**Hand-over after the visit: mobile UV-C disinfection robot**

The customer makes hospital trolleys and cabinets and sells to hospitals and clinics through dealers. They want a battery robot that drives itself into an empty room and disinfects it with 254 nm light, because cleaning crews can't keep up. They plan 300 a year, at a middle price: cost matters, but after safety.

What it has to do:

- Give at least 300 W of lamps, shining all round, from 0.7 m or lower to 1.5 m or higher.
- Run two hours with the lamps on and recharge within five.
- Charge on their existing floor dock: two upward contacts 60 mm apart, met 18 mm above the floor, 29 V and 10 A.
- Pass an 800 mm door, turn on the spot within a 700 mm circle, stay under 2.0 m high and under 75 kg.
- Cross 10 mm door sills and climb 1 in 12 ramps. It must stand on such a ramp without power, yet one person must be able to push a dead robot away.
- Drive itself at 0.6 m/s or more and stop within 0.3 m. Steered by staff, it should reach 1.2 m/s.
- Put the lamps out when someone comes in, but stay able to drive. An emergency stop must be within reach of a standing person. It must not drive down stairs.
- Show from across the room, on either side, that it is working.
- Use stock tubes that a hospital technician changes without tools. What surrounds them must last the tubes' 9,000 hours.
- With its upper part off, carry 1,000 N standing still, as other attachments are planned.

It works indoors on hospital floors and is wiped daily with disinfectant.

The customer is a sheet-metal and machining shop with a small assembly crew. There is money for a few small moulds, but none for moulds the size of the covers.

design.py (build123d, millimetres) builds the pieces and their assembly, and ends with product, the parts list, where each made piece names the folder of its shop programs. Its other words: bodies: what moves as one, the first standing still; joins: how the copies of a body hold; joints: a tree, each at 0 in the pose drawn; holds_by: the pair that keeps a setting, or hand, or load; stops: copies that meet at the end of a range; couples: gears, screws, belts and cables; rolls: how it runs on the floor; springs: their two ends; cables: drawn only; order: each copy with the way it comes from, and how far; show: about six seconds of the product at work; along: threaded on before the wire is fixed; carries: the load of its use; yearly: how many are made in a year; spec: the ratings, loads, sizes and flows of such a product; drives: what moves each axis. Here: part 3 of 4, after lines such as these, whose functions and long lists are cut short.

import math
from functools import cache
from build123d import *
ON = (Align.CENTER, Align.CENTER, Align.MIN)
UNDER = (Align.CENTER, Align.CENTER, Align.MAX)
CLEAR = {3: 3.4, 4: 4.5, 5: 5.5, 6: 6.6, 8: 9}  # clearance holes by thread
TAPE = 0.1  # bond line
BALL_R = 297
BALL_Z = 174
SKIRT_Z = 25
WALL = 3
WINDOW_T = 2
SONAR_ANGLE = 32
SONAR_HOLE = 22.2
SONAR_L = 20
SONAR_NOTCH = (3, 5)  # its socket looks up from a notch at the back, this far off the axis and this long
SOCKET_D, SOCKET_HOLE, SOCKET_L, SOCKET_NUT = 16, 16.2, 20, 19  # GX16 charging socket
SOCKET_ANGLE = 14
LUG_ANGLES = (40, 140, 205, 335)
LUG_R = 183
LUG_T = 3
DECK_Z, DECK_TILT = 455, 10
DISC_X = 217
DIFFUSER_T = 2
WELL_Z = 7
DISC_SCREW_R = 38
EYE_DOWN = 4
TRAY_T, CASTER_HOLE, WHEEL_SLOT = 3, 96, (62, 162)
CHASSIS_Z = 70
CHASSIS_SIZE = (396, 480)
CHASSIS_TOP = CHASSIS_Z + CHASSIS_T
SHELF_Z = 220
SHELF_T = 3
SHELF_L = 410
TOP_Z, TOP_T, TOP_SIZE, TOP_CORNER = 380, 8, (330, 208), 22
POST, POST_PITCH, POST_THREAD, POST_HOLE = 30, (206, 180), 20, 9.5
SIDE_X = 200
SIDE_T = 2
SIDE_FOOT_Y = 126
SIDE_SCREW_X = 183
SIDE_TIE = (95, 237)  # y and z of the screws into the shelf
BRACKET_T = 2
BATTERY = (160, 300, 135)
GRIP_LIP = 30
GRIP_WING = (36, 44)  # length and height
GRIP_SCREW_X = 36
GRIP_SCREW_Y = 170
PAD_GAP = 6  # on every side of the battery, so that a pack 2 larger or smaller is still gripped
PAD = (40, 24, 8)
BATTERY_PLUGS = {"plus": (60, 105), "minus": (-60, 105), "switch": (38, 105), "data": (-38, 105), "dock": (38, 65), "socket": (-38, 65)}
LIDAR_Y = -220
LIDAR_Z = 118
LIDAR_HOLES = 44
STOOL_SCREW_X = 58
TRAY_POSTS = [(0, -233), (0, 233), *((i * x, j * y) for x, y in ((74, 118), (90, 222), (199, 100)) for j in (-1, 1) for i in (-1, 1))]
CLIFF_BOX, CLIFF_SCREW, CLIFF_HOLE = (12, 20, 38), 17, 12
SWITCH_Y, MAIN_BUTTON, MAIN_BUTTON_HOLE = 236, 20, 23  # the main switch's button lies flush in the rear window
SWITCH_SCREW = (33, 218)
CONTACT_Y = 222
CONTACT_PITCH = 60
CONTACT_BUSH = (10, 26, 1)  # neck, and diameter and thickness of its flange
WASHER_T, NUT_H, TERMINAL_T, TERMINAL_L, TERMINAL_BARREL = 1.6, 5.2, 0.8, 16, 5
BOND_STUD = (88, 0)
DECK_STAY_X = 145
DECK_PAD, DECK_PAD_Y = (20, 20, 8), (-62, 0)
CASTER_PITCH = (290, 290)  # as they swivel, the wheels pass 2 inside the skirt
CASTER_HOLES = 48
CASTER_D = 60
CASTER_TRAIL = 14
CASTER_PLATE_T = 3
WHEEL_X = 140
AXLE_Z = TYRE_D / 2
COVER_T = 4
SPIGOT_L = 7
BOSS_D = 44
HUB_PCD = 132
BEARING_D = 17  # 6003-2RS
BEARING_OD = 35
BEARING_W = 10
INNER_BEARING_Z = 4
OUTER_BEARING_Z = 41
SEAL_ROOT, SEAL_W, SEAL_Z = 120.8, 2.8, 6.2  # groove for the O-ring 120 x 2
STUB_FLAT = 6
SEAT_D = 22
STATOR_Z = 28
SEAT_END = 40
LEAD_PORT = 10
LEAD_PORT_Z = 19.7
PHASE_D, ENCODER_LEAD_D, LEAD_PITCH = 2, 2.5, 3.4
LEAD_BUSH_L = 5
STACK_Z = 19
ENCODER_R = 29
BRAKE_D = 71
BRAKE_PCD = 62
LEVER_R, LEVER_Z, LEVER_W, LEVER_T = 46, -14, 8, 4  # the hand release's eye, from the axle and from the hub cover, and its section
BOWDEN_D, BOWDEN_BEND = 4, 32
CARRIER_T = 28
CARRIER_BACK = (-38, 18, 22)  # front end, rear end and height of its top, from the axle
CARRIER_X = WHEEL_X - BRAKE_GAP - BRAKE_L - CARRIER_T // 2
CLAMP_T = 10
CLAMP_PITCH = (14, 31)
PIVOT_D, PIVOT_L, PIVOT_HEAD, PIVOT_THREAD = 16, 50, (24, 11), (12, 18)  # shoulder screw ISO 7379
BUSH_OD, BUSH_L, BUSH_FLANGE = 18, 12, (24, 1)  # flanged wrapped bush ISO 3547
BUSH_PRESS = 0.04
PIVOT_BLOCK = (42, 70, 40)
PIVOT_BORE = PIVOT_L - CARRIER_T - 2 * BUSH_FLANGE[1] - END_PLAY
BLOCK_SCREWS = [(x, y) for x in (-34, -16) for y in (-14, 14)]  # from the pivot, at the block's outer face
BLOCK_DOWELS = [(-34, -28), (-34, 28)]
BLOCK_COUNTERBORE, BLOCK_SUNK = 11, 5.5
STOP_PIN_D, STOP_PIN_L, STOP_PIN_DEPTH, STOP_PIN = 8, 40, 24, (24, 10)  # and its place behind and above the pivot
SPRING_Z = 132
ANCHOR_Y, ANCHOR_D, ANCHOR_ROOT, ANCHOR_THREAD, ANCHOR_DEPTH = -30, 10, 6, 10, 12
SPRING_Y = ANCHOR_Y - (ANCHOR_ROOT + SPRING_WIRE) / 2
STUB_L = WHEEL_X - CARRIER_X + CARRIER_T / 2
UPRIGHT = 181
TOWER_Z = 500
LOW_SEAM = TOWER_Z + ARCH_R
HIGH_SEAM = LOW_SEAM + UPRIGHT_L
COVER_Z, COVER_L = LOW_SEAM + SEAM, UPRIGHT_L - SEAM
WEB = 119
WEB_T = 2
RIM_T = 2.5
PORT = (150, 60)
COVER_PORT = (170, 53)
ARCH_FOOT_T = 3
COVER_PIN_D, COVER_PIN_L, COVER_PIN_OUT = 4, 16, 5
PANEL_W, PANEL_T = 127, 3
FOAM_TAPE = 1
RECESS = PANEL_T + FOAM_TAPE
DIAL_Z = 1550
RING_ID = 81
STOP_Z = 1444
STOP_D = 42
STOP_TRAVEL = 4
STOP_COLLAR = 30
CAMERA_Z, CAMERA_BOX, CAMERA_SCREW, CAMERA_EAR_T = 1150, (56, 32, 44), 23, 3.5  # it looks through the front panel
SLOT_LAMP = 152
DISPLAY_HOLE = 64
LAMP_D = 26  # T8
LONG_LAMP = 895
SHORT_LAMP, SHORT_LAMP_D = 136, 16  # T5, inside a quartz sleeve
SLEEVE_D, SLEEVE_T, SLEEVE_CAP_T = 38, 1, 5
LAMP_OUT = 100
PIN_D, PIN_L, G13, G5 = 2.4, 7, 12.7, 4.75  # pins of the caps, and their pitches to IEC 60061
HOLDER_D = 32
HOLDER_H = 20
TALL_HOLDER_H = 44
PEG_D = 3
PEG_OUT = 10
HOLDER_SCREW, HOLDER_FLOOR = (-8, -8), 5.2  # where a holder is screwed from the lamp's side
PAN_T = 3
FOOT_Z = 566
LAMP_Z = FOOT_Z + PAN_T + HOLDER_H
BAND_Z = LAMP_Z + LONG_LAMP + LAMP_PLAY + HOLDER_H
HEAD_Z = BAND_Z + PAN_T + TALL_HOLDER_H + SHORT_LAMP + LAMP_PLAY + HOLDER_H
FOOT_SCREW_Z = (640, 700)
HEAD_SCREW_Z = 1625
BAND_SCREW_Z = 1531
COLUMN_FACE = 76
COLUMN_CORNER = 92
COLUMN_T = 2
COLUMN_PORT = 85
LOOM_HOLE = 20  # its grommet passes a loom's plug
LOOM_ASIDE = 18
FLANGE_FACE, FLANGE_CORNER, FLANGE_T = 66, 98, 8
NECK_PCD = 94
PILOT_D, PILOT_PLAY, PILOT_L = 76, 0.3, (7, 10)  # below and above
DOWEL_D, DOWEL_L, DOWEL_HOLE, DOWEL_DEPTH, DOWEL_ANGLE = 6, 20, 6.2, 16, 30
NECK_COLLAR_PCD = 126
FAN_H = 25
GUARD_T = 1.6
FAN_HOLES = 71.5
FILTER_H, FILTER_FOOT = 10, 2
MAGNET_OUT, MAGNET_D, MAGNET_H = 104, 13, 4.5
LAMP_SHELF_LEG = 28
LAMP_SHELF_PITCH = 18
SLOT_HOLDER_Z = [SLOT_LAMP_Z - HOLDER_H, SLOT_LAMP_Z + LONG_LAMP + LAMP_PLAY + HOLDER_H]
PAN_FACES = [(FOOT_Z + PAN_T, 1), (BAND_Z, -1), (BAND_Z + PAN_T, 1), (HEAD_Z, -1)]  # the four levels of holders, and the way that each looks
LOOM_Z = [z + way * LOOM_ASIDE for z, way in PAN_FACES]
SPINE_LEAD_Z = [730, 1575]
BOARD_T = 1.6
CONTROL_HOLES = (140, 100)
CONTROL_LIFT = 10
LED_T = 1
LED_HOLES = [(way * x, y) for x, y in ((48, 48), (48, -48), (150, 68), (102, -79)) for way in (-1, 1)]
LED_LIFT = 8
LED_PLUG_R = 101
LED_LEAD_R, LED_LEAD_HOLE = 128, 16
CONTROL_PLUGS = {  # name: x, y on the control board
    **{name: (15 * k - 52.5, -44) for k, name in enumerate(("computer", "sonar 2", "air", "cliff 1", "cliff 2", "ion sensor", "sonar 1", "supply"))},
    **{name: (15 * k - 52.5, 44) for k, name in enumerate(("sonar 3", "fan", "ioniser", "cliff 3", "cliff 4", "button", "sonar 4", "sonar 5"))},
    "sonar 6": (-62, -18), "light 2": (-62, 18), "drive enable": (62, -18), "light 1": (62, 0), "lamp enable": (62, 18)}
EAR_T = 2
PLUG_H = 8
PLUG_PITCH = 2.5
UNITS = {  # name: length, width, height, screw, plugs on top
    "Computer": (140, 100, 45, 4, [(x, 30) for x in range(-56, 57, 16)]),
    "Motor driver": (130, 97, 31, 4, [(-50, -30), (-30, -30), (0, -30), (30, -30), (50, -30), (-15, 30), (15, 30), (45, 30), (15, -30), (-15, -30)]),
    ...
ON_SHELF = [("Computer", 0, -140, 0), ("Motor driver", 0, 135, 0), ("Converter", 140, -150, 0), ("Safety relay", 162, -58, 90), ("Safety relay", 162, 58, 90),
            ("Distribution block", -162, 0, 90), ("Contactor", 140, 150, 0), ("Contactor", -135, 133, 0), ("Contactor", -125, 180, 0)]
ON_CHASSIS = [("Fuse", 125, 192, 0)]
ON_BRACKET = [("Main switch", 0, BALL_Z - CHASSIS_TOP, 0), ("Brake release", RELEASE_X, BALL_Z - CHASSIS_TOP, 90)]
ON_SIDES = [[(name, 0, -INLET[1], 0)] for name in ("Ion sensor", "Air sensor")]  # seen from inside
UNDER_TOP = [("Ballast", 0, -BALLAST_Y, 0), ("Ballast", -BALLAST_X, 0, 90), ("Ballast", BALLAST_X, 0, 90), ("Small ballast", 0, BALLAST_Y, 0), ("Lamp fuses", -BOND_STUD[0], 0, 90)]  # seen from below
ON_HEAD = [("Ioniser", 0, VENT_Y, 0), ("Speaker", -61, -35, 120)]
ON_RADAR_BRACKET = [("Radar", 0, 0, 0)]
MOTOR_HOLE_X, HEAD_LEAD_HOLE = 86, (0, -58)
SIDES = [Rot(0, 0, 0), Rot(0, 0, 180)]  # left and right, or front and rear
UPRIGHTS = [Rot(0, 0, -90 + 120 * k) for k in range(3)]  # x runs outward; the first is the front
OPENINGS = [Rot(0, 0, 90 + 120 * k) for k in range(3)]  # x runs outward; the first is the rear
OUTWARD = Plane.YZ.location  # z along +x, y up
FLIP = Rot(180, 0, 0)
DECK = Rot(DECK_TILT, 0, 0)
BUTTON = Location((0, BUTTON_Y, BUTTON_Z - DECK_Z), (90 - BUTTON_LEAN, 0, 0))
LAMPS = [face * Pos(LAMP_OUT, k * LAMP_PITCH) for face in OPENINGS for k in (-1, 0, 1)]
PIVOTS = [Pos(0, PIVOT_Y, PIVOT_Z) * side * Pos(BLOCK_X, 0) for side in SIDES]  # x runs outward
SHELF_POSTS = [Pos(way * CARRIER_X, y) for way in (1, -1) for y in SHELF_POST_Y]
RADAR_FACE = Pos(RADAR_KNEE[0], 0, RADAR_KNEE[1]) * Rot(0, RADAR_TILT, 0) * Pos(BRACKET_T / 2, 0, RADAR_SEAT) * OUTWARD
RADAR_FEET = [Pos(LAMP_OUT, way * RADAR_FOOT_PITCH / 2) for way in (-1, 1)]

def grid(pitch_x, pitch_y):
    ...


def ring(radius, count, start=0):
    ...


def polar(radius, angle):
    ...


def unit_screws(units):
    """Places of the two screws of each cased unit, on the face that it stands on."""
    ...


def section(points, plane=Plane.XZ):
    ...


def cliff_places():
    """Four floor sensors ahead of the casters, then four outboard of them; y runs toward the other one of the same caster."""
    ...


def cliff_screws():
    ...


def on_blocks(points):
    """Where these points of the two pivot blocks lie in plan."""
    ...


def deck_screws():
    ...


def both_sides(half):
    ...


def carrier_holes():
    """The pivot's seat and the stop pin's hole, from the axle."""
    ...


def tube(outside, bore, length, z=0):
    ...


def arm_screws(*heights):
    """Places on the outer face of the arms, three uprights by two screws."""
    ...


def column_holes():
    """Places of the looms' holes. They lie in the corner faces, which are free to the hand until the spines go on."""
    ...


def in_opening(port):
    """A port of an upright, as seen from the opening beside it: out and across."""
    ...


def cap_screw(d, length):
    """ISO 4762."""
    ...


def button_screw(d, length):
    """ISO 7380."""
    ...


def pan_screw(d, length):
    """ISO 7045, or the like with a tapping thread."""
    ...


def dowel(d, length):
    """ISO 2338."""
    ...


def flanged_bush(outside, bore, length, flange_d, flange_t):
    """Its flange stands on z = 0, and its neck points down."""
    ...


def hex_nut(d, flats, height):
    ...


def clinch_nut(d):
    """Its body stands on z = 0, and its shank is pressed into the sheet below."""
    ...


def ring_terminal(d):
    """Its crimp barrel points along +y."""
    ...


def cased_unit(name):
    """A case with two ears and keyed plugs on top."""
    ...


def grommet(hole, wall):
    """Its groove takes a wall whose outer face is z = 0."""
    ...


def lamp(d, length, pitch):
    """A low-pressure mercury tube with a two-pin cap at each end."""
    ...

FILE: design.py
def holder(height, pitch, front=False):
    """The cap's pins slide in along the slot, and a quarter turn puts them between the spring contacts. It is screwed from behind, or from the lamp's side."""
    with BuildPart() as part:
        Cylinder(HOLDER_D / 2, height, align=ON)
        with Locations((-PEG_OUT, 0)):
            Cylinder(PEG_D / 2, PAN_T / 2 - 0.1, align=UNDER)
        with Locations((-pitch / 2, 0, height)):
            Box(HOLDER_D, PIN_D + 0.6, PIN_L + 0.5, align=(Align.MIN, Align.CENTER, Align.MAX), mode=Mode.SUBTRACT)
        add(tube(pitch + PIN_D, pitch - PIN_D, PIN_L + 0.5, height - PIN_L - 0.5), mode=Mode.SUBTRACT)
        with Locations((0, 0, height - 1)), PolarLocations((pitch + PIN_D) / 2 + 0.5, 2, 90), GridLocations(0, PIN_D + 1.1, 1, 2):
            Cylinder(PIN_D / 2, PIN_L - 0.5, align=UNDER)  # the contacts' detents
        if front:
            with Locations((*HOLDER_SCREW, height)):
                CounterBoreHole(CLEAR[3] / 2, 3.1, height - HOLDER_FLOOR)
        else:
            Cylinder(2, 10, align=ON, mode=Mode.SUBTRACT)
    return part.part


def make_slot_holder():
    """G13; the cap's pins are pushed in side by side, past the detents of its spring contacts."""
    with BuildPart() as part:
        Cylinder(HOLDER_D / 2, HOLDER_H, align=ON)
        with Locations((-PEG_OUT, 0)):
            Cylinder(PEG_D / 2, PAN_T / 2 - 0.1, align=UNDER)
        with Locations((-PIN_D / 2 - 0.5, 0, HOLDER_H)), GridLocations(0, G13, 1, 2):
            Box(HOLDER_D, PIN_D + 0.6, PIN_L + 0.5, align=(Align.MIN, Align.CENTER, Align.MAX), mode=Mode.SUBTRACT)
        with Locations((PIN_D - 0.6, 0, HOLDER_H - 1)), GridLocations(0, G13 + 2 * PIN_D - 1, 1, 2):
            Cylinder(PIN_D / 2, PIN_L - 0.5, align=UNDER)
        Cylinder(2, 10, align=ON, mode=Mode.SUBTRACT)
    return part.part


def make_display():
    with BuildPart() as part:
        Cylinder(RING_ID / 2 - 0.3, PANEL_T, align=ON)
        Cylinder(DISPLAY_HOLE / 2 - 1, 18, align=UNDER)
    return part.part


def make_stop_switch():
    with BuildPart() as part:
        revolve(section([(6.05, 2), (STOP_COLLAR / 2, 2), (STOP_COLLAR / 2, -RECESS), (11, -RECESS), (11, -45), (0, -45), (0, -14), (8.1, -14), (8.1, -6), (6.05, -6)]), Axis.Z)
    return part.part


def make_stop_head():
    with BuildPart() as part:
        under = 2 + STOP_TRAVEL
        revolve(section([(0, -8), (8, -8), (8, -6), (6, -6), (6, under), (STOP_D / 2, under), (STOP_D / 2, under + 8), (9, under + 8), (8, under + 7), (0, under + 7)]), Axis.Z)
        fillet(part.edges().filter_by(GeomType.CIRCLE).group_by(SortBy.RADIUS)[-1].sort_by(Axis.Z)[-1], 4)
    return part.part


def make_charging_socket():
    with BuildPart() as part:
        revolve(section([(0, -8), (6, -8), (6, 2), (9, 2), (9.5, 1.5), (9.5, 0), (SOCKET_D / 2, 0), (SOCKET_D / 2, -SOCKET_L), (0, -SOCKET_L)]), Axis.Z)
        with Locations((0, 0, -8)), GridLocations(5, 0, 2, 1):
            Cylinder(1.2, 7, align=ON)
    return part.part


def make_deck_button():
    with BuildPart() as part:
        revolve(section([(0, 3), (10, 3), (10, 4), (13, 4), (15, 2), (15, 0), (11, 0), (11, -26), (0, -26)]), Axis.Z)
    return part.part


# ================================================================ Where the copies stand

WHEELS = [side * Pos(WHEEL_X, 0, AXLE_Z) * OUTWARD for side in SIDES]
CARRIERS = [Pos(way * CARRIER_X, 0, AXLE_Z) for way in (1, -1)]
SPRINGS = [place * Pos(0, SPRING_Y, SPRING_Z - AXLE_Z) * Rot(-90, 0, 0) for place in CARRIERS]
CASTERS = [Pos(x, y) for x, y in grid(*CASTER_PITCH)]
POSTS = [Pos(x, y) for x, y in grid(*POST_PITCH)]
PLATES = [side * Pos(SIDE_X, 0, BALL_Z) * OUTWARD for side in SIDES]
DISCS = [side * Pos(DISC_X, 0, BALL_Z) * OUTWARD for side in SIDES]
WINDOWS = [side * Pos(0, 0, BALL_Z) * Plane.XZ.location for side in SIDES]
LUGS = sorted((plate * Rot(0, 0, angle) * Pos(0, 0, SIDE_T) for plate in PLATES for angle in LUG_ANGLES), key=lambda lug: (lug * Pos(LUG_R, 0)).position.Y > 0)
SONAR_SEAT = math.sqrt((BALL_R - WALL - TAPE) ** 2 - (SONAR_HOLE / 2) ** 2)
SONARS = [*(window * Rot(0, way * SONAR_ANGLE, 0) * Pos(0, 0, SONAR_SEAT) for window in WINDOWS for way in (1, -1)), *(disc * Pos(0, -EYE_DOWN, WELL_Z) for disc in DISCS)]
SOCKET = WINDOWS[1] * Rot(0, SOCKET_ANGLE, 0) * Pos(0, 0, math.sqrt((BALL_R - WALL - TAPE) ** 2 - (SOCKET_HOLE / 2) ** 2))
SOCKET_NUT_SEAT = WINDOWS[1] * Rot(0, SOCKET_ANGLE, 0) * Pos(0, 0, math.sqrt((BALL_R - WALL - TAPE - WINDOW_T) ** 2 - SOCKET_NUT**2 / 3)) * FLIP
GRIPS = [side * Pos(0, BATTERY[1] / 2 + PAD_GAP + BRACKET_T, CHASSIS_TOP) * Plane.XZ.location for side in SIDES]  # rear and front
PADS = [grip * place for grip in GRIPS for place in (
    Pos(0, BATTERY[2] + PAD_GAP, GRIP_LIP - PAD[1] / 2) * Rot(90, 0, 0), Pos(0, GRIP_WING[1] - PAD[1], BRACKET_T),
    *(Pos(way * (BATTERY[0] / 2 + PAD_GAP), GRIP_WING[1] / 2 + BRACKET_T, GRIP_WING[0] - PAD[1] / 2) * Rot(0, -90 * way, 0) * Rot(0, 0, 90) for way in (-1, 1)))]
SWITCH_FACE = Pos(0, SWITCH_Y, CHASSIS_TOP) * Plane.XZ.location
CLIFFS = [Pos(0, 0, CHASSIS_Z) * place * FLIP for place in cliff_places()]
DECK_STAYS = [Pos(way * DECK_STAY_X, 0, TOP_Z + TOP_T) for way in (-1, 1)]
DECK_UNDERSIDE = Pos(0, 0, DECK_Z) * DECK
TIES = [place * Pos(way * SIDE_TIE[0], SIDE_TIE[1] - BALL_Z) for place in PLATES for way in (-1, 1)]
TOP_UNDERSIDE = Pos(0, 0, TOP_Z) * FLIP
BOND = TOP_UNDERSIDE * Pos(*BOND_STUD)
DOWELS = [Pos(*polar(NECK_PCD / 2, DOWEL_ANGLE), z) for z in (TOP_Z + TOP_T - PILOT_L[0] + 1, FOOT_Z - FLANGE_T + PILOT_L[1] - DOWEL_L)]
SPINE_SCREWS = arm_screws(*FOOT_SCREW_Z, BAND_SCREW_Z, HEAD_SCREW_Z)
CONTACTS = [Pos(way * CONTACT_PITCH / 2, CONTACT_Y, SKIRT_Z - TRAY_T) for way in (-1, 1)]
TERMINALS = [place * Pos(0, 0, TRAY_T + WASHER_T + NUT_H) * Rot(0, 0, 180) for place in CONTACTS]
SHELF_TOP, CHASSIS_FACE, HEAD_TOP = Pos(0, 0, SHELF_Z + SHELF_T), Pos(0, 0, CHASSIS_TOP), Pos(0, 0, HEAD_Z + PAN_T)
CONTROL = Pos(0, 0, SHELF_Z + CONTROL_LIFT)
RADARS = [face * HEAD_TOP * RADAR_FACE for face in OPENINGS]
SLOT_ENDS = [side * Pos(0, 0, z) * way for side in UPRIGHTS[1:] for z, way in zip(SLOT_HOLDER_Z, (Rot(0, 0, 0), FLIP))]
HOLDERS = [Pos(0, 0, z) * place * way for z, way in ((FOOT_Z + PAN_T, Rot(0, 0, 0)), (BAND_Z, FLIP)) for place in LAMPS]
SLOT_HOLDERS = [end * Pos(SLOT_LAMP, 0) for end in SLOT_ENDS]
TALL_HOLDERS = [Pos(0, 0, BAND_Z + PAN_T) * place for place in LAMPS]
HEAD_HOLDERS = [Pos(0, 0, HEAD_Z) * place * FLIP for place in LAMPS]
SHORT_LAMPS = [place * Pos(0, 0, TALL_HOLDER_H) for place in TALL_HOLDERS]
RIM_ARCHES = [face * Pos(0, 0, z) * way for z, way in ((LOW_SEAM, FLIP), (HIGH_SEAM, Rot(0, 0, 0))) for face in OPENINGS]
FRONT = UPRIGHTS[0] * Pos(UPRIGHT - PANEL_T, 0) * OUTWARD  # y is the height
STOP = FRONT * Pos(0, STOP_Z, PANEL_T)
CAMERA = UPRIGHTS[0] * Pos(UPRIGHT - RECESS - RIM_T, 0, CAMERA_Z) * OUTWARD * FLIP
DECK_BUTTON = Pos(0, 0, DECK_Z) * BUTTON
GROMMETS = [*(Pos(0, 0, FOOT_Z + PAN_T) * place for place in column_holes()), *(side * Pos(WEB + WEB_T, LOOM_ASIDE, z) * OUTWARD for side in UPRIGHTS for z in SPINE_LEAD_Z)]
FAN_SEAT = HEAD_TOP * Pos(0, 0, GUARD_T)
IN_HEAD = [(HEAD_TOP, ON_HEAD), *((radar, ON_RADAR_BRACKET) for radar in RADARS)]
IN_SIDES = [(plate * FLIP, there) for plate, there in zip(PLATES, ON_SIDES)]
MOUNTED = [(SHELF_TOP, ON_SHELF), (CHASSIS_FACE, ON_CHASSIS), (SWITCH_FACE, ON_BRACKET), (TOP_UNDERSIDE, UNDER_TOP), *IN_HEAD, *IN_SIDES]
CLINCHED = {  # the piece, and where its M4 nuts stand
    "Shelf-1": [*(Pos(0, 0, SHELF_Z) * place * FLIP for place in unit_screws(ON_SHELF)), *(place * Pos(0, 0, -SHELF_T) * FLIP for place in TIES)],
    **{f"Side plate-{k + 1}": [plate * Pos(*polar(LUG_R, angle)) * FLIP for angle in LUG_ANGLES] for k, plate in enumerate(PLATES)},
    "Switch bracket-1": [SWITCH_FACE * place * Pos(0, 0, -BRACKET_T) * FLIP for place in unit_screws(ON_BRACKET)]}
M4_NUTS = [(piece, place) for piece, places in CLINCHED.items() for place in places]
M5_NUTS = [(("Foot pan-1", "Foot pan-1", "Band pan-1", "Head pan-1")[k // 2 % 4], place * Pos(0, 0, -PAN_T) * FLIP) for k, place in enumerate(SPINE_SCREWS)]


def units(name):
    return [face * Pos(x, y) * Rot(0, 0, turn) for face, there in MOUNTED for kind, x, y, turn in there if kind == name]


def ear_screws(face, there):
    return [face * place * Pos(0, 0, EAR_T) for place in unit_screws(there)]


if __name__ == "__main__":
    made = {name[5:]: make() for name, make in list(globals().items()) if name.startswith("make_") and make.__module__ == __name__}
    long_holder, head_holder, tall_holder = holder(HOLDER_H, G13, front=True), holder(HOLDER_H, G5), holder(TALL_HOLDER_H, G5, front=True)
    long_lamp, short_lamp = lamp(LAMP_D, LONG_LAMP, G13), lamp(SHORT_LAMP_D, SHORT_LAMP, G5)
    sleeve, sleeve_cap = tube(SLEEVE_D, SLEEVE_D - 2 * SLEEVE_T, SHORT_LAMP - 2, 1), tube(SLEEVE_D - 2 * SLEEVE_T + 0.4, SHORT_LAMP_D - 0.4, SLEEVE_CAP_T)
    thin_grommet, loom_grommet = grommet(LOOM_HOLE, COLUMN_T), grommet(LOOM_HOLE, SHELF_T)
    pivot_bush = flanged_bush(BUSH_OD + BUSH_PRESS, PIVOT_D + 0.03, BUSH_L, *BUSH_FLANGE)
    contact_bush = flanged_bush(CONTACT_BUSH[0], 6.2, TRAY_T + 0.5, *CONTACT_BUSH[1:])
    bearings = [wheel * Pos(0, 0, z) for wheel in WHEELS for z in (INNER_BEARING_Z, OUTER_BEARING_Z)]
    assembly = Compound(children=[
        Pos(0, 0, CHASSIS_Z) * made["chassis_plate"],  # Chassis plate-1
        *[place * made["caster_plate"] for place in CASTERS],  # Caster plate
        *[place * made["caster_fork"] for place in CASTERS],  # Caster fork
        *[place * Pos(0, CASTER_TRAIL, CASTER_D / 2) * OUTWARD * made["caster_wheels"] for place in CASTERS],  # Caster wheel
        *[place * Pos(x, y, CHASSIS_Z - CASTER_PLATE_T) * FLIP * button_screw(6, 10) for place in CASTERS for x, y in grid(CASTER_HOLES, CASTER_HOLES)],  # Caster screw
        *[place * CHASSIS_FACE * made["frame_post"] for place in POSTS],  # Frame post
        *[place * end * cap_screw(8, 20) for end in (Pos(0, 0, CHASSIS_Z) * FLIP, Pos(0, 0, TOP_Z + TOP_T)) for place in POSTS],  # Post screw
        CHASSIS_FACE * made["battery"],  # Battery-1
        *[place * made["battery_grip"] for place in GRIPS],  # Battery grip
        *[place * made["battery_pad"] for place in PADS],  # Battery pad
        *[side * Pos(way * GRIP_SCREW_X, GRIP_SCREW_Y, CHASSIS_TOP + BRACKET_T) * button_screw(5, 8) for side in SIDES for way in (-1, 1)],  # Grip screw
        *[wheel * made["axle"] for wheel in WHEELS],  # Axle
        *[wheel * Pos(0, 0, LEAD_PORT_Z) * Plane.XZ.location * tube(LEAD_PORT + 0.3, LEAD_PORT - 2, LEAD_BUSH_L, SEAT_D / 2 - LEAD_BUSH_L) for wheel in WHEELS],  # Lead bush
        *[wheel * made["lead_seal"] for wheel in WHEELS],  # Lead seal
        *[wheel * made["key"] for wheel in WHEELS],  # Key
        *[wheel * made["stator"] for wheel in WHEELS],  # Stator
        *[wheel * made["encoder_head"] for wheel in WHEELS],  # Encoder head
        *[wheel * Pos(x, ENCODER_R, STATOR_Z - 1) * FLIP * cap_screw(3, 8) for wheel in WHEELS for x in (-10.5, 10.5)],  # Encoder screw
        *[wheel * tube(2 * ENCODER_R + 6, BOSS_D + 0.06, 3, COVER_T + SPIGOT_L) for wheel in WHEELS],  # Encoder ring
        *[wheel * tube(22, BEARING_D + 0.3, OUTER_BEARING_Z - SEAT_END, SEAT_END) for wheel in WHEELS],  # Wave washer
        *[place * tube(22.8, BEARING_D, BEARING_W) for place in bearings],  # Bearing inner ring
        *[place * tube(BEARING_OD, 23.3, BEARING_W) for place in bearings],  # Bearing outer ring
        *[wheel * made["hub_cover"] for wheel in WHEELS],  # Hub cover
        *[wheel * Pos(0, 0, SEAL_Z + SEAL_W / 2) * Torus(61, 1) for wheel in WHEELS],  # Hub seal
        *[wheel * made["hub"] for wheel in WHEELS],  # Hub
        *[wheel * made["magnet_ring"] for wheel in WHEELS],  # Magnet ring
        *[wheel * made["tyre"] for wheel in WHEELS],  # Tyre
        *[wheel * Pos(x, y) * FLIP * button_screw(4, 12) for wheel in WHEELS for x, y in ring(HUB_PCD / 2, 6)],  # Hub screw
        *[wheel * made["brake"] for wheel in WHEELS],  # Brake
        *[wheel * made["brake_disc"] for wheel in WHEELS],  # Brake disc
        *[wheel * made["brake_lever"] for wheel in WHEELS],  # Brake lever
        *[wheel * Pos(way * BRAKE_PCD / 2, 0, -STUB_L) * FLIP * cap_screw(4, 35) for wheel in WHEELS for way in (-1, 1)],  # Brake screw
        *[place * made["carrier"] for place in CARRIERS],  # Carrier
        *[place * Pos(0, *carrier_holes()[0]) * side * Pos(CARRIER_T / 2, 0) * OUTWARD * pivot_bush for place in CARRIERS for side in SIDES],  # Bush
        *[place * Pos(0, 0, -STUB_FLAT - CLAMP_T) * made["axle_clamp"] for place in CARRIERS],  # Axle clamp
        *[place * Pos(x, y, -STUB_FLAT - CLAMP_T) * FLIP * cap_screw(6, 20) for place in CARRIERS for x, y in grid(*CLAMP_PITCH)],  # Clamp screw
        *[place * made["pivot_block"] for place in PIVOTS],  # Pivot block
        *[place * Pos(PIVOT_L - PIVOT_BORE, 0) * OUTWARD * made["pivot_screw"] for place in PIVOTS],  # Pivot screw
        *[Pos(0, *STOP_PIN) * place * Pos(1 - STOP_PIN_DEPTH, 0) * OUTWARD * dowel(STOP_PIN_D, STOP_PIN_L) for place in PIVOTS],  # Stop pin
        *[place * Pos(0, 0, CHASSIS_Z + 1 - DOWEL_DEPTH) * dowel(DOWEL_D, DOWEL_L) for place in on_blocks(BLOCK_DOWELS)],  # Block dowel
        *[place * Pos(0, 0, CHASSIS_Z - PIVOT_BLOCK[2] + BLOCK_SUNK) * FLIP * cap_screw(6, 40) for place in on_blocks(BLOCK_SCREWS)],  # Block screw
        *[place * Pos(0, ANCHOR_Y, CARRIER_BACK[2]) * made["spring_anchor"] for place in CARRIERS],  # Spring anchor
        *[place * CHASSIS_FACE * made["shelf_post"] for place in SHELF_POSTS],  # Shelf post
        *[place * made["wheel_spring"] for place in SPRINGS],  # Wheel spring
        *[place * end * made["rod_screw"] for end in (Pos(0, 0, CHASSIS_Z) * FLIP, SHELF_TOP) for place in SHELF_POSTS],  # Rod screw
        Pos(0, LIDAR_Y, CHASSIS_TOP) * made["scanner_stool"],  # Scanner stool-1
        Pos(0, LIDAR_Y, LIDAR_Z) * made["scanner"],  # Laser scanner-1
        *[Pos(x, LIDAR_Y + y, LIDAR_Z - BRACKET_T) * FLIP * cap_screw(3, 8) for x, y in grid(LIDAR_HOLES, LIDAR_HOLES)],  # Scanner screw
        *[Pos(way * STOOL_SCREW_X, LIDAR_Y, CHASSIS_TOP + BRACKET_T) * button_screw(5, 8) for way in (-1, 1)],  # Stool screw
        *[place * made["cliff_sensor"] for place in CLIFFS],  # Cliff sensor
        *[place * Pos(0, 0, CHASSIS_Z - EAR_T) * FLIP * cap_screw(3, 6) for place in cliff_screws()],  # Cliff sensor screw
        *[place * made["side_plate"] for place in PLATES],  # Side plate
        *[Pos(x, y, CHASSIS_TOP + SIDE_T) * button_screw(5, 8) for x, y in grid(2 * SIDE_SCREW_X, 2 * SIDE_FOOT_Y)],  # Foot screw
        *[place * Pos(0, 0, SIDE_T) * button_screw(4, 8) for place in TIES],  # Tie screw
        *[place * Pos(x, y) * tube(7.1, 4, DISC_X + WELL_Z - DIFFUSER_T - SIDE_X) for place in PLATES for x, y in ring(DISC_SCREW_R, 3, 30)],  # Disc standoff
        *[place * Pos(x, y) * tube(4.2, 3, LED_LIFT) for place in PLATES for x, y in LED_HOLES],  # LED standoff
        *[place * Pos(0, 0, LED_LIFT) * made["led_board"] for place in PLATES],  # LED board
        *[place * Pos(x, y, LED_LIFT + LED_T) * pan_screw(3, 6) for place in PLATES for x, y in LED_HOLES],  # LED board screw
        Pos(0, 0, SHELF_Z) * made["shelf"],  # Shelf-1
        *[place * clinch_nut(4) for _, place in M4_NUTS],  # Clinch nut
        *[place * loom_grommet for place in (*(side * SHELF_TOP * Pos(MOTOR_HOLE_X, 0) for side in SIDES), HEAD_TOP * Pos(*HEAD_LEAD_HOLE))],  # Loom grommet
        *[Pos(x, y, SHELF_Z) * tube(4.2, 3, CONTROL_LIFT) for x, y in grid(*CONTROL_HOLES)],  # Board standoff
        CONTROL * made["control_board"],  # Control board-1
        *[CONTROL * Pos(x, y, BOARD_T) * pan_screw(3, 6) for x, y in grid(*CONTROL_HOLES)],  # Board screw
        *[place * cased_unit("Computer") for place in units("Computer")],  # Computer
        *[place * cased_unit("Motor driver") for place in units("Motor driver")],  # Motor driver
        *[place * cased_unit("Converter") for place in units("Converter")],  # Converter
        *[place * cased_unit("Speaker") for place in units("Speaker")],  # Speaker

        *[place * cased_unit("Safety relay") for place in units("Safety relay")],  # Safety relay
        *[place * cased_unit("Distribution block") for place in units("Distribution block")],  # Distribution block
        *[place * cased_unit("Contactor") for place in units("Contactor")],  # Contactor
        *[place * button_screw(4, 8) for place in ear_screws(SHELF_TOP, ON_SHELF)],  # Shelf unit screw
        *[place * cased_unit("Air sensor") for place in units("Air sensor")],  # Air sensor
        *[place * cased_unit("Ion sensor") for place in units("Ion sensor")],  # Ion sensor
        *[place * pan_screw(3, 6) for face, there in IN_SIDES for place in ear_screws(face, there)],  # Side unit screw
        *[place * cased_unit("Fuse") for place in units("Fuse")],  # Fuse
        *[place * cased_unit("Main switch") for place in units("Main switch")],  # Main switch
        *[place * made["brake_release"] for place in units("Brake release")],  # Brake release
        *[place * made["release_knob"] for place in units("Brake release")],  # Release knob
        *[place * button_screw(4, 8) for place in ear_screws(CHASSIS_FACE, ON_CHASSIS)],  # Chassis unit screw
        SWITCH_FACE * made["switch_bracket"],  # Switch bracket-1
        *[place * button_screw(4, 8) for place in ear_screws(SWITCH_FACE, ON_BRACKET)],  # Switch screw
        *[Pos(way * SWITCH_SCREW[0], SWITCH_SCREW[1], CHASSIS_TOP + BRACKET_T) * button_screw(5, 8) for way in (-1, 1)],  # Bracket screw
        *[place * cased_unit("Ballast") for place in units("Ballast")],  # Ballast
        *[place * cased_unit("Small ballast") for place in units("Small ballast")],  # Small ballast
        *[place * cased_unit("Lamp fuses") for place in units("Lamp fuses")],  # Lamp fuses
        *[place * button_screw(4, 8) for place in (*ear_screws(TOP_UNDERSIDE, UNDER_TOP), BOND * Pos(0, 0, TERMINAL_T))],  # Ballast screw
        BOND * ring_terminal(4),  # Bonding terminal-1
        Pos(0, 0, TOP_Z) * made["top_plate"],  # Top plate-1
        Pos(0, 0, DECK_Z) * made["deck"],  # Deck-1
        DECK_UNDERSIDE * made["deck_lip"],  # Deck lip-1
        *[DECK_UNDERSIDE * Pos(way * DECK_STAY_X, y, -PAD_GAP) * made["deck_pad"] for way in (-1, 1) for y in DECK_PAD_Y],  # Deck pad
        Pos(0, 0, TOWER_Z) * FLIP * made["collar_seal"],  # Collar seal-1
        *[place * made["deck_stay"] for place in DECK_STAYS],  # Deck stay
        *[place * Pos(0, 0, TOP_Z + TOP_T + BRACKET_T) * button_screw(4, 8) for place in deck_screws()],  # Deck screw
        DECK_BUTTON * made["deck_button"],  # Deck button-1
        *[place * FLIP * hex_nut(22, 26, 4) for place in (DECK_BUTTON * Pos(0, 0, -WALL), STOP * Pos(0, 0, -RECESS - RIM_T))],  # Button nut
        Pos(0, 0, TOP_Z + TOP_T) * made["neck"],  # Neck-1
        *[place * dowel(DOWEL_D, DOWEL_L) for place in DOWELS],  # Dowel
        *[Pos(x, y, TOP_Z) * FLIP * cap_screw(8, 20) for x, y in ring(NECK_PCD / 2, 6)],  # Neck screw
        Pos(0, 0, FOOT_Z - FLANGE_T) * made["neck_flange"],  # Neck flange-1
        *[Pos(x, y, FOOT_Z + PAN_T) * cap_screw(8, 25) for x, y in ring(NECK_PCD / 2, 6)],  # Flange screw
        Pos(0, 0, FOOT_Z) * made["foot_pan"],  # Foot pan-1
        Pos(0, 0, BAND_Z) * made["band_pan"],  # Band pan-1
        Pos(0, 0, HEAD_Z) * made["head_pan"],  # Head pan-1
        *[place * clinch_nut(5) for _, place in M5_NUTS],  # Spine nut
        Pos(0, 0, FOOT_Z + PAN_T) * made["reflector_column"],  # Reflector column-1
        *[Pos(x, y, FOOT_Z - FLANGE_T) * FLIP * cap_screw(5, 25) for x, y in ring(COLUMN_PORT, 3, -90)],  # Column screw
        *[HEAD_TOP * Pos(x, y) * cap_screw(5, 16) for x, y in ring(COLUMN_PORT, 3, -90)],  # Head screw
        *[place * thin_grommet for place in GROMMETS],  # Grommet
        *[place * long_holder for place in HOLDERS],  # Lampholder
        *[place * made["slot_holder"] for place in SLOT_HOLDERS],  # Slot lampholder
        *[place * tall_holder for place in TALL_HOLDERS],  # Tall lampholder
        *[place * head_holder for place in HEAD_HOLDERS],  # Head lampholder
        *[place * Pos(0, 0, -depth) * FLIP * button_screw(4, 10) for place, depth in zip(SLOT_HOLDERS + HEAD_HOLDERS, [BRACKET_T] * 4 + [PAN_T] * 9)],  # Holder screw
        *[place * Pos(*HOLDER_SCREW, HOLDER_FLOOR) * cap_screw(3, 8) for place in HOLDERS],  # Low holder screw
        *[place * Pos(*HOLDER_SCREW, HOLDER_FLOOR) * cap_screw(3, 8) for place in TALL_HOLDERS],  # Tall holder screw
        *[Pos(0, 0, LAMP_Z) * place * long_lamp for place in LAMPS],  # Long lamp
        *[place * Pos(0, 0, HOLDER_H) * long_lamp for place in SLOT_HOLDERS[::2]],  # Slot lamp
        *[place * short_lamp for place in SHORT_LAMPS],  # Short lamp
        *[place * sleeve for place in SHORT_LAMPS],  # Lamp sleeve
        *[place * Pos(0, 0, z) * sleeve_cap for place in SHORT_LAMPS for z in (1, SHORT_LAMP - 1 - SLEEVE_CAP_T)],  # Sleeve cap
        HEAD_TOP * made["fan_guard"],  # Fan guard-1
        FAN_SEAT * made["fan"],  # Fan-1
        FAN_SEAT * Pos(0, 0, FAN_H) * made["fan_filter"],  # Fan filter-1
        *[FAN_SEAT * Pos(x, y, FAN_H + FILTER_FOOT) * cap_screw(3, 35) for x, y in grid(FAN_HOLES, FAN_HOLES)],  # Fan screw
        *[place * cased_unit("Ioniser") for place in units("Ioniser")],  # Ioniser
        *[place * cased_unit("Radar") for place in units("Radar")],  # Presence radar
        *[face * HEAD_TOP * made["radar_bracket"] for face in OPENINGS],  # Radar bracket
        *[face * HEAD_TOP * foot * Pos(0, 0, BRACKET_T) * pan_screw(3, 6) for face in OPENINGS for foot in RADAR_FEET],  # Radar bracket screw
        *[place * pan_screw(3, 6) for face, there in IN_HEAD for place in ear_screws(face, there)],  # Head unit screw
        *[side * Pos(0, 0, LOW_SEAM) * made["spine"] for side in UPRIGHTS],  # Spine
        *[place * Pos(0, 0, WEB_T) * button_screw(5, 8) for place in SPINE_SCREWS],  # Spine screw
        *[end * Pos(WEB + WEB_T, 0) * made["lamp_shelf"] for end in SLOT_ENDS],  # Lamp shelf
        *[end * Pos(WEB + WEB_T + BRACKET_T, way * LAMP_SHELF_PITCH / 2, 8 - LAMP_SHELF_LEG) * OUTWARD * pan_screw(3, 8) for end in SLOT_ENDS for way in (-1, 1)],  # Lamp shelf screw
        CAMERA * made["depth_camera"],  # Depth camera-1
        *[CAMERA * Pos(0, way * CAMERA_SCREW, CAMERA_EAR_T) * pan_screw(3, 6) for way in (-1, 1)],  # Camera screw
        *[side * Pos(0, 0, COVER_Z) * made["slot_cover"] for side in UPRIGHTS[1:]],  # Slot cover
        UPRIGHTS[0] * Pos(0, 0, COVER_Z) * made["front_cover"],  # Front cover-1
        *[side * Pos(*port, COVER_Z - COVER_PIN_OUT) * made["cover_pin"] for side in UPRIGHTS for port in both_sides([COVER_PORT])],  # Cover pin
        FRONT * Pos(0, COVER_Z, -FOAM_TAPE) * made["panel_tape"],  # Panel tape-1
        FRONT * Pos(0, COVER_Z) * made["front_panel"],  # Front panel-1
        FRONT * Pos(0, DIAL_Z) * made["dial_plate"],  # Dial plate-1
        FRONT * Pos(0, DIAL_Z) * made["dial_ring"],  # Dial ring-1
        FRONT * Pos(0, DIAL_Z) * made["display"],  # Display-1
        STOP * made["stop_switch"],  # Stop switch-1
        STOP * made["stop_head"],  # Stop head-1
        *[place * made["rim_arch"] for place in RIM_ARCHES],  # Rim arch
        *[place * Pos(out, way * across, ARCH_FOOT_T) * pan_screw(4.2, 16) for place in RIM_ARCHES for out, across in [in_opening(PORT)] for way in (-1, 1)],  # Rim screw
        *[place * Pos(out, way * across, ARCH_FOOT_T) * pan_screw(4.2, 16) for place in RIM_ARCHES[3:] for out, across in [in_opening(COVER_PORT)] for way in (-1, 1)],  # Cover screw
        Pos(0, 0, HIGH_SEAM) * made["top_arch"],  # Top arch-1
        *[side * HEAD_TOP * Pos(0, 0, MAGNET_H) * made["crown_stay"] for side in UPRIGHTS],  # Crown stay
        *[side * HEAD_TOP * Pos(MAGNET_OUT, 0) * made["pot_magnet"] for side in UPRIGHTS],  # Crown magnet
        Pos(0, 0, LOW_SEAM) * Rot(0, 180, 0) * made["bottom_arch"],  # Bottom arch-1
        *[Pos(x, y, TOWER_Z) * FLIP * button_screw(4, 12) for x, y in ring(NECK_COLLAR_PCD / 2, 6)],  # Arch screw
        Pos(0, 0, BALL_Z) * made["front_shell"],  # Front shell-1
        Pos(0, 0, BALL_Z) * made["rear_shell"],  # Rear shell-1
        *[place * made["shell_lug"] for place in LUGS],  # Shell lug
        *[place * Pos(LUG_R, 0, LUG_T) * button_screw(4, 8) for place in LUGS],  # Lug screw
        WINDOWS[0] * made["front_window"],  # Front window-1
        WINDOWS[1] * made["rear_window"],  # Rear window-1
        SOCKET * made["charging_socket"],  # Charging socket-1
        SOCKET_NUT_SEAT * hex_nut(SOCKET_D, SOCKET_NUT, 3),  # Socket nut-1
        *[place * made["sonar"] for place in SONARS],  # Ultrasonic sensor
        *[place * made["diffuser"] for place in DISCS],  # Diffuser
        *[place * Pos(0, -EYE_DOWN, WELL_Z) * made["slot_mask"] for place in DISCS],  # Slot mask
        *[place * made["disc"] for place in DISCS],  # Disc
        *[place * Pos(x, y, WELL_Z) * button_screw(4, 10) for place in DISCS for x, y in ring(DISC_SCREW_R, 3, 30)],  # Disc screw
        *[place * Pos(0, 0, WELL_Z) * made["disc_centre"] for place in DISCS],  # Disc centre
        *[Pos(x, y, CHASSIS_Z) * made["tray_spacer"] for x, y in TRAY_POSTS],  # Tray spacer
        Pos(0, 0, SKIRT_Z - TRAY_T) * made["bottom_tray"],  # Bottom tray-1
        *[Pos(x, y, SKIRT_Z - TRAY_T) * FLIP * button_screw(4, 10) for x, y in TRAY_POSTS],  # Tray screw
        *[place * Pos(0, 0, -CONTACT_BUSH[2]) * made["charging_contact"] for place in CONTACTS],  # Charging contact
        *[place * FLIP * contact_bush for place in CONTACTS],  # Contact bush
        *[place * Pos(0, 0, TRAY_T) * tube(18, 6.4, WASHER_T) for place in CONTACTS],  # Contact washer
        *[place * Pos(0, 0, TRAY_T + WASHER_T) * hex_nut(6, 10, NUT_H) for place in CONTACTS],  # Contact nut
        *[place * ring_terminal(6) for place in TERMINALS],  # Ring terminal
        *[place * Pos(0, 0, TERMINAL_T) * made["lock_nut"] for place in TERMINALS],  # Lock nut
    ])


# ================================================================ Cables


def spot(place, x=0, y=0, z=0):
    return (place * Pos(x, y, z)).position


def plug(name, number, copy=0):
    _, _, height, _, plugs = UNITS[name]
    return spot(units(name)[copy], *plugs[number], height + PLUG_H)


def board_plug(name):
    return spot(CONTROL, *CONTROL_PLUGS[name], BOARD_T)


def cable(d, colour, corners, body="frame", moving=0, bend=None):
    """A cable along these corners, each rounded to bend, or four diameters, where there is room; the first few move with body."""
    corners = [Vector(*c) for c in corners]
    legs = [b - a for a, b in zip(corners, corners[1:])]
    backs = [0, *((bend or 4 * d) * math.tan(math.radians(a.get_angle(b)) / 2) for a, b in zip(legs, legs[1:])), 0]
    fits = [min(1, (leg.length - 0.5) / (a + b + 1e-9)) for leg, a, b in zip(legs, backs, backs[1:])]
    through = [(0, corners[0], legs[0])]
    for k in range(1, len(legs)):
        back = backs[k] * min(fits[k - 1], fits[k])
        through += [(k, corners[k] - legs[k - 1].normalized() * back, legs[k - 1]), (k, corners[k] + legs[k].normalized() * back, legs[k])]
    through.append((len(legs), corners[-1], legs[-1]))
    return {"d": d, "finish": colour + " plastic", "through": [[body if k < moving else "frame", [round(v, 2) for v in at], [round(v, 3) for v in way.normalized()]] for k, at, way in through]}


def twin(corners):
    """A red and a black lead, side by side."""
    corners, aside = [Vector(*c) for c in corners], Vector(PLUG_PITCH / 2, -0.6, 0.7)
    shifts = [aside] * len(corners)
    for k, beside in ((0, 1), (-1, -2)):
        shifts[k] = aside - aside.project_to_line(corners[k] - corners[beside])
    return [cable(1.5, colour, [corner + shift * way for corner, shift in zip(corners, shifts)]) for colour, way in (("red", 1), ("black", -1))]


def over(start, end, z, *via):
    """Up from start, across at height z, and down or up to end."""
    return [start, *((x, y, z) for x, y in (tuple(start)[:2], *via, tuple(end)[:2])), end]


def up_the_neck(start, z, lane, height, *via):
    return over(start, (*lane, height), z, *via)


def down_the_column(start, number, end):
    """From inside the column to its lane in the neck, out of the neck's mouth, and up to a ballast's plug."""
    lane = (3 * (number % 10) - 13.5, 8 + 3 * (number // 10))
    return [start, (*lane, start.Z), *over((*lane, TOP_Z), end, end.Z - 14 - 2 * (number // 10))[1:]]


def lamp_lead(k, level):
    """The three holders of an opening's level share a loom and its keyed plug. Their leads run behind them to the column's corner, and in through its grommet.
    Each long ballast feeds the long tubes of one opening; the small one feeds all the short tubes."""
    face, row = divmod(k, 3)
    corner, (pan_z, way), apart = UPRIGHTS[(face + 2) % 3], PAN_FACES[level], PLUG_PITCH * (row - 1)
    z, hole, lane = pan_z + way * HOLDER_H / 2 + apart, LOOM_Z[level] + apart, LAMP_OUT - COLUMN_FACE - 4
    end = plug("Ballast", 1 + level, face) if level < 2 else plug("Small ballast", 1 + 2 * face + level - 2)
    along = [spot(LAMPS[k], -lane, lane, z), spot(OPENINGS[face], COLUMN_FACE + 4, 72, z)] if row < 2 else [spot(LAMPS[k], -lane - 2, lane + 2, z)]
    behind = [spot(LAMPS[k], *polar(HOLDER_D / 2, 135), z), *along, spot(corner, COLUMN_CORNER + 14, -LOOM_ASIDE, hole)]
    return cable(2.5, "white", [*behind, *down_the_column(spot(corner, COLUMN_CORNER - 18, -LOOM_ASIDE, hole), 10 * level + k, end + (apart, 0, 0))])


def slot_lead(k, level):
    side, z, hole = UPRIGHTS[k], SLOT_HOLDER_Z[level] + (HOLDER_H / 2, -HOLDER_H / 2)[level], SPINE_LEAD_Z[level]
    outside = [(SLOT_LAMP, HOLDER_D / 2, z), (SLOT_LAMP, 42, z), (WEB + 15, 42, hole), (WEB + 15, LOOM_ASIDE + 3, hole)]
    inside = down_the_column(spot(side, COLUMN_CORNER - 18, LOOM_ASIDE + 3, hole), 20 * level + 10 * k - 1, plug("Ballast", 3 + level, k))
    return cable(2.5, "white", [*(spot(side, *p) for p in outside), *inside])


def ballast_feed(k):
    """Two cores of 1 mm2, on a fuse of their own."""
    end = plug("Ballast", 0, k) if k < 3 else plug("Small ballast", 0)
    return cable(5.5, "orange", over(plug("Lamp fuses", 2 + k), end, end.Z - 22))


def into_the_front(start, lane, z, *onward):
    """Up the column, out through the front spine's grommet at height z, and on from there."""
    return up_the_neck(start, 316, lane, z) + [spot(UPRIGHTS[0], *p) for p in ((50, LOOM_ASIDE, z), *onward)]


def service_loop(start, lane, lift, out, *end):
    """Slack in the front upright, so that the lead is plugged in while the cover is still part out."""
    z, low = SPINE_LEAD_Z[1] + lift, STOP_Z - 130
    return into_the_front(start, lane, z, (out, LOOM_ASIDE, z), (out, 40, z - 30), (out, 40, low), *end)


def camera_lead():
    """With slack in the front upright, so that the cover comes off with the camera on it."""
    z, socket = SPINE_LEAD_Z[0], spot(CAMERA, 0, CAMERA_BOX[1] / 2 + 2, CAMERA_BOX[2] / 2)
    loop = [(140, across, CAMERA_Z - down) for across, down in ((36, 360), (36, 70), (0, 70), (0, 190), (-36, 190), (-36, 50))]
    return cable(4, "grey", [*into_the_front(plug("Computer", 4), (7, -14), z, (140, LOOM_ASIDE, z), *loop), socket - (0, 0, 22), socket])


def radar_lead(k, across):
    """From one end of a radar, and inward over the head pan."""
    return [*(spot(RADARS[k], x * across, 0, 6.5) for x in (UNITS["Radar"][0] / 2, 40)), spot(OPENINGS[k], 62, 40 * across, HEAD_Z + 44)]


def motor_lead(k, number):
    """Three phases and the encoder's lead: out through the axle, in a loop for the wheel's travel, and up through the shelf."""
    wheel, side, (x, y) = WHEELS[k], SIDES[k], grid(LEAD_PITCH, LEAD_PITCH)[number]
    z = LEAD_PORT_Z + 0.5 + 0.8 * y
    if number < 3:
        tooth = (-1, 1, 0)[number]
        d, colour, end = PHASE_D, ("yellow", "green", "blue")[number], plug(DRIVER, 3 - 2 * k) + (3.5 * tooth, 0, 0)
        start = [(*polar(41, -90 + tooth * 360 / 27), STACK_Z - 2), (7 * tooth, -33, STACK_Z - 2), (x, -20, z)]
    else:
        d, colour, end = ENCODER_LEAD_D, "grey", plug(DRIVER, 4 - 4 * k)
        start = [(6, ENCODER_R, z), (24, ENCODER_R - 6, z), (24, -24, z), (x, -24, z)]
    inside = [spot(wheel, *p) for p in (*start, (x, y, z), (x, y, -STUB_L - 7.5))]
    loop = [spot(side, MOTOR_HOLE_X - 1.5, 45 + x, AXLE_Z + 50 + y), spot(side, MOTOR_HOLE_X - 1.5 + y, x, SHELF_Z - 35)]
    return cable(d, colour, [*inside, loop[0], *over(loop[1], end, 290 + y, ((1 - 2 * k) * 66, 62 + x))], CARRIER_BODIES[k], len(inside))


def brake_lead(k):
    """Coil and release switch: forward and up beside the carrier, in a loop for the wheel's travel, and through the shelf with the motor's leads."""
    way = 1 - 2 * k
    corners = [(way * (WHEEL_X + LEVER_Z), y, z) for y, z in ((-BRAKE_D / 2, AXLE_Z), (-52, AXLE_Z), (-60, AXLE_Z + 80), (-10, SHELF_Z - 25))]
    return cable(3, "black", [*corners, *over((way * (MOTOR_HOLE_X + 4), 0, SHELF_Z - 25), plug(DRIVER, 8 + k), 295, (way * 60, 62))], CARRIER_BODIES[k], 2)


def release_cable(k):
    """A Bowden cable from a brake's lever, through its rear lug and round the battery, to the release knob."""
    x, end = (1 - 2 * k) * (WHEEL_X + LEVER_Z), spot(units("Brake release")[0], 0, (k - 0.5) * BOWDEN_D)
    across = [(x, 172, 152), (end.X, 172, end.Z)] if k else [(x, 140, 152), (end.X, 185, end.Z)]
    bowden = cable(BOWDEN_D, "black", [(x, LEVER_W / 2, AXLE_Z + LEVER_R), (x, 40, AXLE_Z + LEVER_R), *across, end], CARRIER_BODIES[k], 2, BOWDEN_BEND)
    bowden["through"][0][0], bowden["through"][-1][0] = LEVER_BODIES[k], "release knob"
    return bowden


def sonar_lead(k):
    """Those in the windows have a loop, so that they are plugged in while their shell stands off."""
    end, start = board_plug(f"sonar {k + 1}"), [spot(SONARS[k], 0, up, SONAR_NOTCH[1] / 2 - SONAR_L) for up in (SONAR_NOTCH[0], 25)]
    if k < 4:
        back = spot(SONARS[k], 0, 60, -SONAR_L - 16)
        loop = [(math.copysign(x, back.X), math.copysign(y, back.Y), z) for x, y, z in ((10, 260, 225), (10, 235, 280), (140, 190, 296), (66, 110, 296))]
        return cable(3, "grey", [*start, back, *loop, (end.X, end.Y, 296), end])
    return cable(3, "grey", [*start, *(spot(PLATES[k - 4], 16, up, 5) for up in (48, 134)), (end.X, end.Y, BALL_Z + 134), end])


def light_lead(k):
    end, plate, over_board = board_plug(f"light {k + 1}"), PLATES[k], LED_LIFT + LED_T + 2.5
    return cable(3, "blue", [spot(plate, 0, LED_PLUG_R, over_board), spot(plate, 0, LED_LEAD_R + 3, over_board), (end.X, end.Y, BALL_Z + LED_LEAD_R + 3), end])


def cliff_leads(k):
    """A caster's two sensors are chained round the outside of its sweep. Their lead goes round the chassis plate's edge, and up beside the scanner's field."""
    def socket(sensor, way, onward=0):
        return spot(CLIFFS[sensor], 0, way * (CLIFF_BOX[1] / 2 + 2 + onward), CLIFF_BOX[2] / 2)

    start, turn = socket(k, 1), socket(k, 1, 47)
    corner = (math.copysign(184, start.X), math.copysign(184, start.Y), start.Z)
    edge, beside = (math.copysign(size / 2 + 8, start.Y) for size in (CHASSIS_SIZE[1], SHELF_L))
    return [cable(3, "grey", [socket(k + 4, -1), socket(k + 4, -1, 18), corner, socket(k, -1, 14), socket(k, -1)]),
            cable(3, "grey", [start, turn, (turn.X, edge, turn.Z), (turn.X, edge, 100), *over((math.copysign(94, start.X), beside, 100), board_plug(f"cliff {k + 1}"), 292)])]


def air_lead(k, name, input_):
    """Under the shelf, and up through it with the motor's leads."""
    start = plug(name, 0)
    return cable(3, "grey", [start, *over(spot(SIDES[k], MOTOR_HOLE_X + 2, 5, start.Z), board_plug(input_), 286)])


def battery_plug(name):
    x, z = BATTERY_PLUGS[name]
    return Vector(x, BATTERY[1] / 2 + PLUG_H, CHASSIS_TOP + z)


def from_battery(name, end, z, *via):
    """Round the shelf's rear edge."""
    start = battery_plug(name)
    return [start, *over((start.X, SHELF_L / 2 + 11, start.Z), end, z, *via)]


def barrel(terminal, onward=0):
    return spot(terminal, 0, TERMINAL_L + onward, (TERMINAL_BARREL + TERMINAL_T) / 2)


def dock_lead(terminal, colour, aside):
    """With a loop over the tray, so that the tray can be lowered while it is plugged in."""
    start, end, edge = barrel(terminal), battery_plug("dock") + (aside, 0, 0), CHASSIS_SIZE[1] / 2 + 6
    x, y = 54 + aside, 140 + aside
    return cable(3.5, colour, [start, (start.X, y, start.Z), (x, y, start.Z), (x, edge, 55), (x, edge, end.Z), (x, end.Y + 55, end.Z), end + (0, 25, 0), end])


def socket_lead():
    """With a loop behind the shelf, so that it is plugged in while the rear shell stands clear of the frame."""
    end = battery_plug("socket")
    loop = [(-72, 226, 305), (-118, 214, 305), (-112, 232, 125), (-66, 205, 125)]
    return cable(5, "black", [spot(SOCKET, z=-SOCKET_L), spot(SOCKET, z=-SOCKET_L - 30), *loop, end + (0, 25, 0), end])


def drop(start, end, *via):
    """Level from start, and down to end."""
    return [start, *((x, y, start.Z) for x, y in via), (end.X, end.Y, start.Z), end]


# Rails and circuits
#   24 V, 50 A   battery > fuse > main switch > distribution block; 6 mm2 leads. In daily use the deck button turns the battery's output on and off.
#   29 V, 10 A   dock contacts and charging socket > the battery's fused charging port, whose diode keeps both dead.
#   24 V, 30 A   block > contactor 1 > motor driver > three phases to each stator (15 A peak), and 0.3 A to release each brake; each encoder head returns to the driver.
#                To change speed the driver gives each wheel 3.2 N m at most, which keeps all four casters on the floor;
#                a quick stop on the level takes 0.19 m from 0.7 m/s and 0.75 m from 1.4 m/s. Sills are taken forward at a crawl, where it allows 11 N m. Down a ramp it keeps to 0.6 m/s.
#                At rest, and without current, the brakes hold with 75 N against the 59 N of a 5 degree ramp. The pull knob in the rear window frees both by cable, with no current,
#                and locks; the robot then rolls with about 15 N. A switch in each brake tells the driver, which does not drive until the knob is in again.
#   24 V, 17 A   block > contactor 2 > contactor 3 > lamp fuses, in 6 mm2 > 7.5 A and 1 mm2 to each of the four ballasts (5.6 A at most) > a twin PTFE lead to each of the 40 lampholders.
#                A bonding lead ties frame and tower to minus.
#   24 V, 0.7 A  block > stop relay (Safety relay-1). Its guard is the stop switch's two closed contacts, and its enable the board's "drive enable". When it drops
#                it cuts the lamp relay's supply and calls the driver's quick stop at once, and opens contactor 1 after 2 s, which sets the brakes.
#                Stop relay > lamp relay (Safety relay-2) > the coils of contactors 2 and 3. Its guard is the two closed contacts of each of the three radars,
#                in series, and its enable the board's "lamp enable". So the robot drives dark, and a person, or a broken lead, puts out the lamps and leaves it free to drive.
#                Each radar looks out of the top of a lamp opening, 37 degrees down, ahead of all metal; together they see all round, down to the floor beside the base.
#                Both enables are dry contacts that switch the relays' own 24 V. Each coil's lead brings back its contactor's mirror contact, and a welded one bars the next start.
#                After a trip a relay starts only on a new edge of its enable; the board reads each relay's state, and gives that edge when the user has confirmed.
#   12 V, 6 A    converter > computer (scanner, depth camera, display, speaker, CAN to the driver and the battery) and control board (LED boards, fan, ioniser).
#                The camera sees from the floor to above the crown, and finds stair heads and table tops; the cliff sensors guard turning, reversing and docking, at 0.3 m/s.
#                The fan draws air up from the base and blows it out at the crown, round the ioniser's two brushes. Air and ion sensor draw their own air from the disc centres' slots.
#                The driver's currents and the computer's inertial sensor report a contact.
#   5 V, 0.5 A   control board > six ultrasonic sensors, eight cliff sensors (a chained pair to an input, high only while both see the floor), air sensor, ion sensor and the deck button's light.
# Each pin-out on the control board has its own JST plug: VH 2 for the supply, XH 2 for the 12 V outputs, XH 3 for the three-wire sensors, XH 4 for the enables,
# PH 3 for the computer and the deck button, and PH 4 for the air sensor.
# The tower is built and tested as a unit with its ballasts, deck and posts. No lamp lead leaves it, and its other leads end in keyed plugs on the shelf.
# The leads are tied into looms, and a lead of several cores is drawn as one cable
BLOCK, RELAY, DRIVER = "Distribution block", "Safety relay", "Motor driver"
STOP_RELAY, LAMP_RELAY = 0, 1
SUPPLY, GUARD, ENABLE, OUTPUT_1, OUTPUT_2, DELAYED = range(6)  # a safety relay's plugs
COIL = 2  # a contactor's plug for coil and mirror contact
CARRIER_BODIES = ("left carrier", "right carrier")
LEVER_BODIES = ("left brake lever", "right brake lever")
SWITCH_IN, SWITCH_OUT = plug("Main switch", 1), plug("Main switch", 0)
CABLES = [
    cable(5, "red", drop(battery_plug("plus"), plug("Fuse", 0), (battery_plug("plus").X, plug("Fuse", 0).Y))),

    cable(5, "red", drop(SWITCH_IN, plug("Fuse", 1), (SWITCH_IN.X, SWITCH_IN.Y - 24))),
    cable(5, "red", [SWITCH_OUT, SWITCH_OUT - (0, 24, 0), SWITCH_OUT - (70, 24, 0), *over((-130, 217, BALL_Z), plug(BLOCK, 8), 304, (-135, 110))]),
    cable(5, "black", from_battery("minus", plug(BLOCK, 7), 310, (-140, 118))),
    dock_lead(TERMINALS[0], "black", -3), dock_lead(TERMINALS[1], "red", 3),
    socket_lead(),
    cable(3, "yellow", [*from_battery("switch", spot(DECK_BUTTON, 6, 0, -42), 298, (45, -60)), spot(DECK_BUTTON, 6, 0, -26)]),
    cable(3, "grey", from_battery("data", plug("Computer", 1), 297)),
    # Drives
    cable(5, "red", over(plug(BLOCK, 4), plug("Contactor", 1), 301, (-50, 45), (60, 130))),
    cable(5, "red", over(plug("Contactor", 0), plug(DRIVER, 6), 302)),
    cable(5, "black", over(plug(BLOCK, 3), plug(DRIVER, 5), 295, (-62, 50))),
    *(motor_lead(k, number) for k in (0, 1) for number in range(4)),
    *(brake_lead(k) for k in (0, 1)),
    *(release_cable(k) for k in (0, 1)),
    # Lamps
    cable(5, "red", over(plug(BLOCK, 5), plug("Contactor", 0, 1), 312)),
    cable(5, "red", over(plug("Contactor", 1, 1), plug("Contactor", 0, 2), 302)),
    cable(5, "red", over(plug("Contactor", 1, 2), plug("Lamp fuses", 0), 306, (-70, 120), (-70, 64))),
    cable(5, "black", over(plug(BLOCK, 2), plug("Lamp fuses", 1), 300)),
    *(ballast_feed(k) for k in range(4)),
    *(lamp_lead(k, level) for k in range(9) for level in range(4)),
    *(slot_lead(k, level) for k in (1, 2) for level in (0, 1)),
    cable(3.5, "green", [barrel(BOND), *over(barrel(BOND, 18), plug(BLOCK, 6), 314)]),
    # Stop relay
    cable(3, "orange", over(plug(BLOCK, 1), plug(RELAY, SUPPLY, STOP_RELAY), 312, (135, -58))),
    cable(4, "yellow", service_loop(plug(RELAY, GUARD, STOP_RELAY), (20, -12), 3, 146, (146, 0, STOP_Z - 130), (146, 0, STOP_Z - 11))),
    cable(3, "yellow", over(plug(RELAY, ENABLE, STOP_RELAY), board_plug("drive enable"), 298)),
    cable(3, "yellow", over(plug(RELAY, OUTPUT_1, STOP_RELAY), plug(RELAY, SUPPLY, LAMP_RELAY), 300)),
    cable(3, "yellow", over(plug(RELAY, OUTPUT_2, STOP_RELAY), plug(DRIVER, 7), 296, (70, 55))),
    cable(3, "yellow", over(plug(RELAY, DELAYED, STOP_RELAY), plug("Contactor", COIL, 0), 306)),
    # Lamp relay
    cable(3, "yellow", up_the_neck(plug(RELAY, GUARD, LAMP_RELAY), 312, (0, -22), 1600)
          + [(4, HEAD_LEAD_HOLE[1] - 3, 1670), (4, HEAD_LEAD_HOLE[1] - 3, HEAD_Z + 44), *radar_lead(2, -1)[1::-1]]),
    *(cable(3, "yellow", radar_lead(k - 1, 1) + radar_lead(k, -1)[::-1]) for k in (0, 1)),
    cable(3, "yellow", over(plug(RELAY, ENABLE, LAMP_RELAY), board_plug("lamp enable"), 298)),
    cable(3, "yellow", over(plug(RELAY, OUTPUT_1, LAMP_RELAY), plug("Contactor", COIL, 1), 302, (70, 62), (-70, 62), (-70, 115))),
    cable(3, "yellow", over(plug(RELAY, OUTPUT_2, LAMP_RELAY), plug("Contactor", COIL, 2), 306, (135, 116))),
    # Computer, control board and sensors
    cable(4, "orange", over(plug(BLOCK, 0), plug("Converter", 2), 304, (140, -56))),
    cable(3.5, "orange", over(plug("Converter", 0), plug("Computer", 7), 300)),
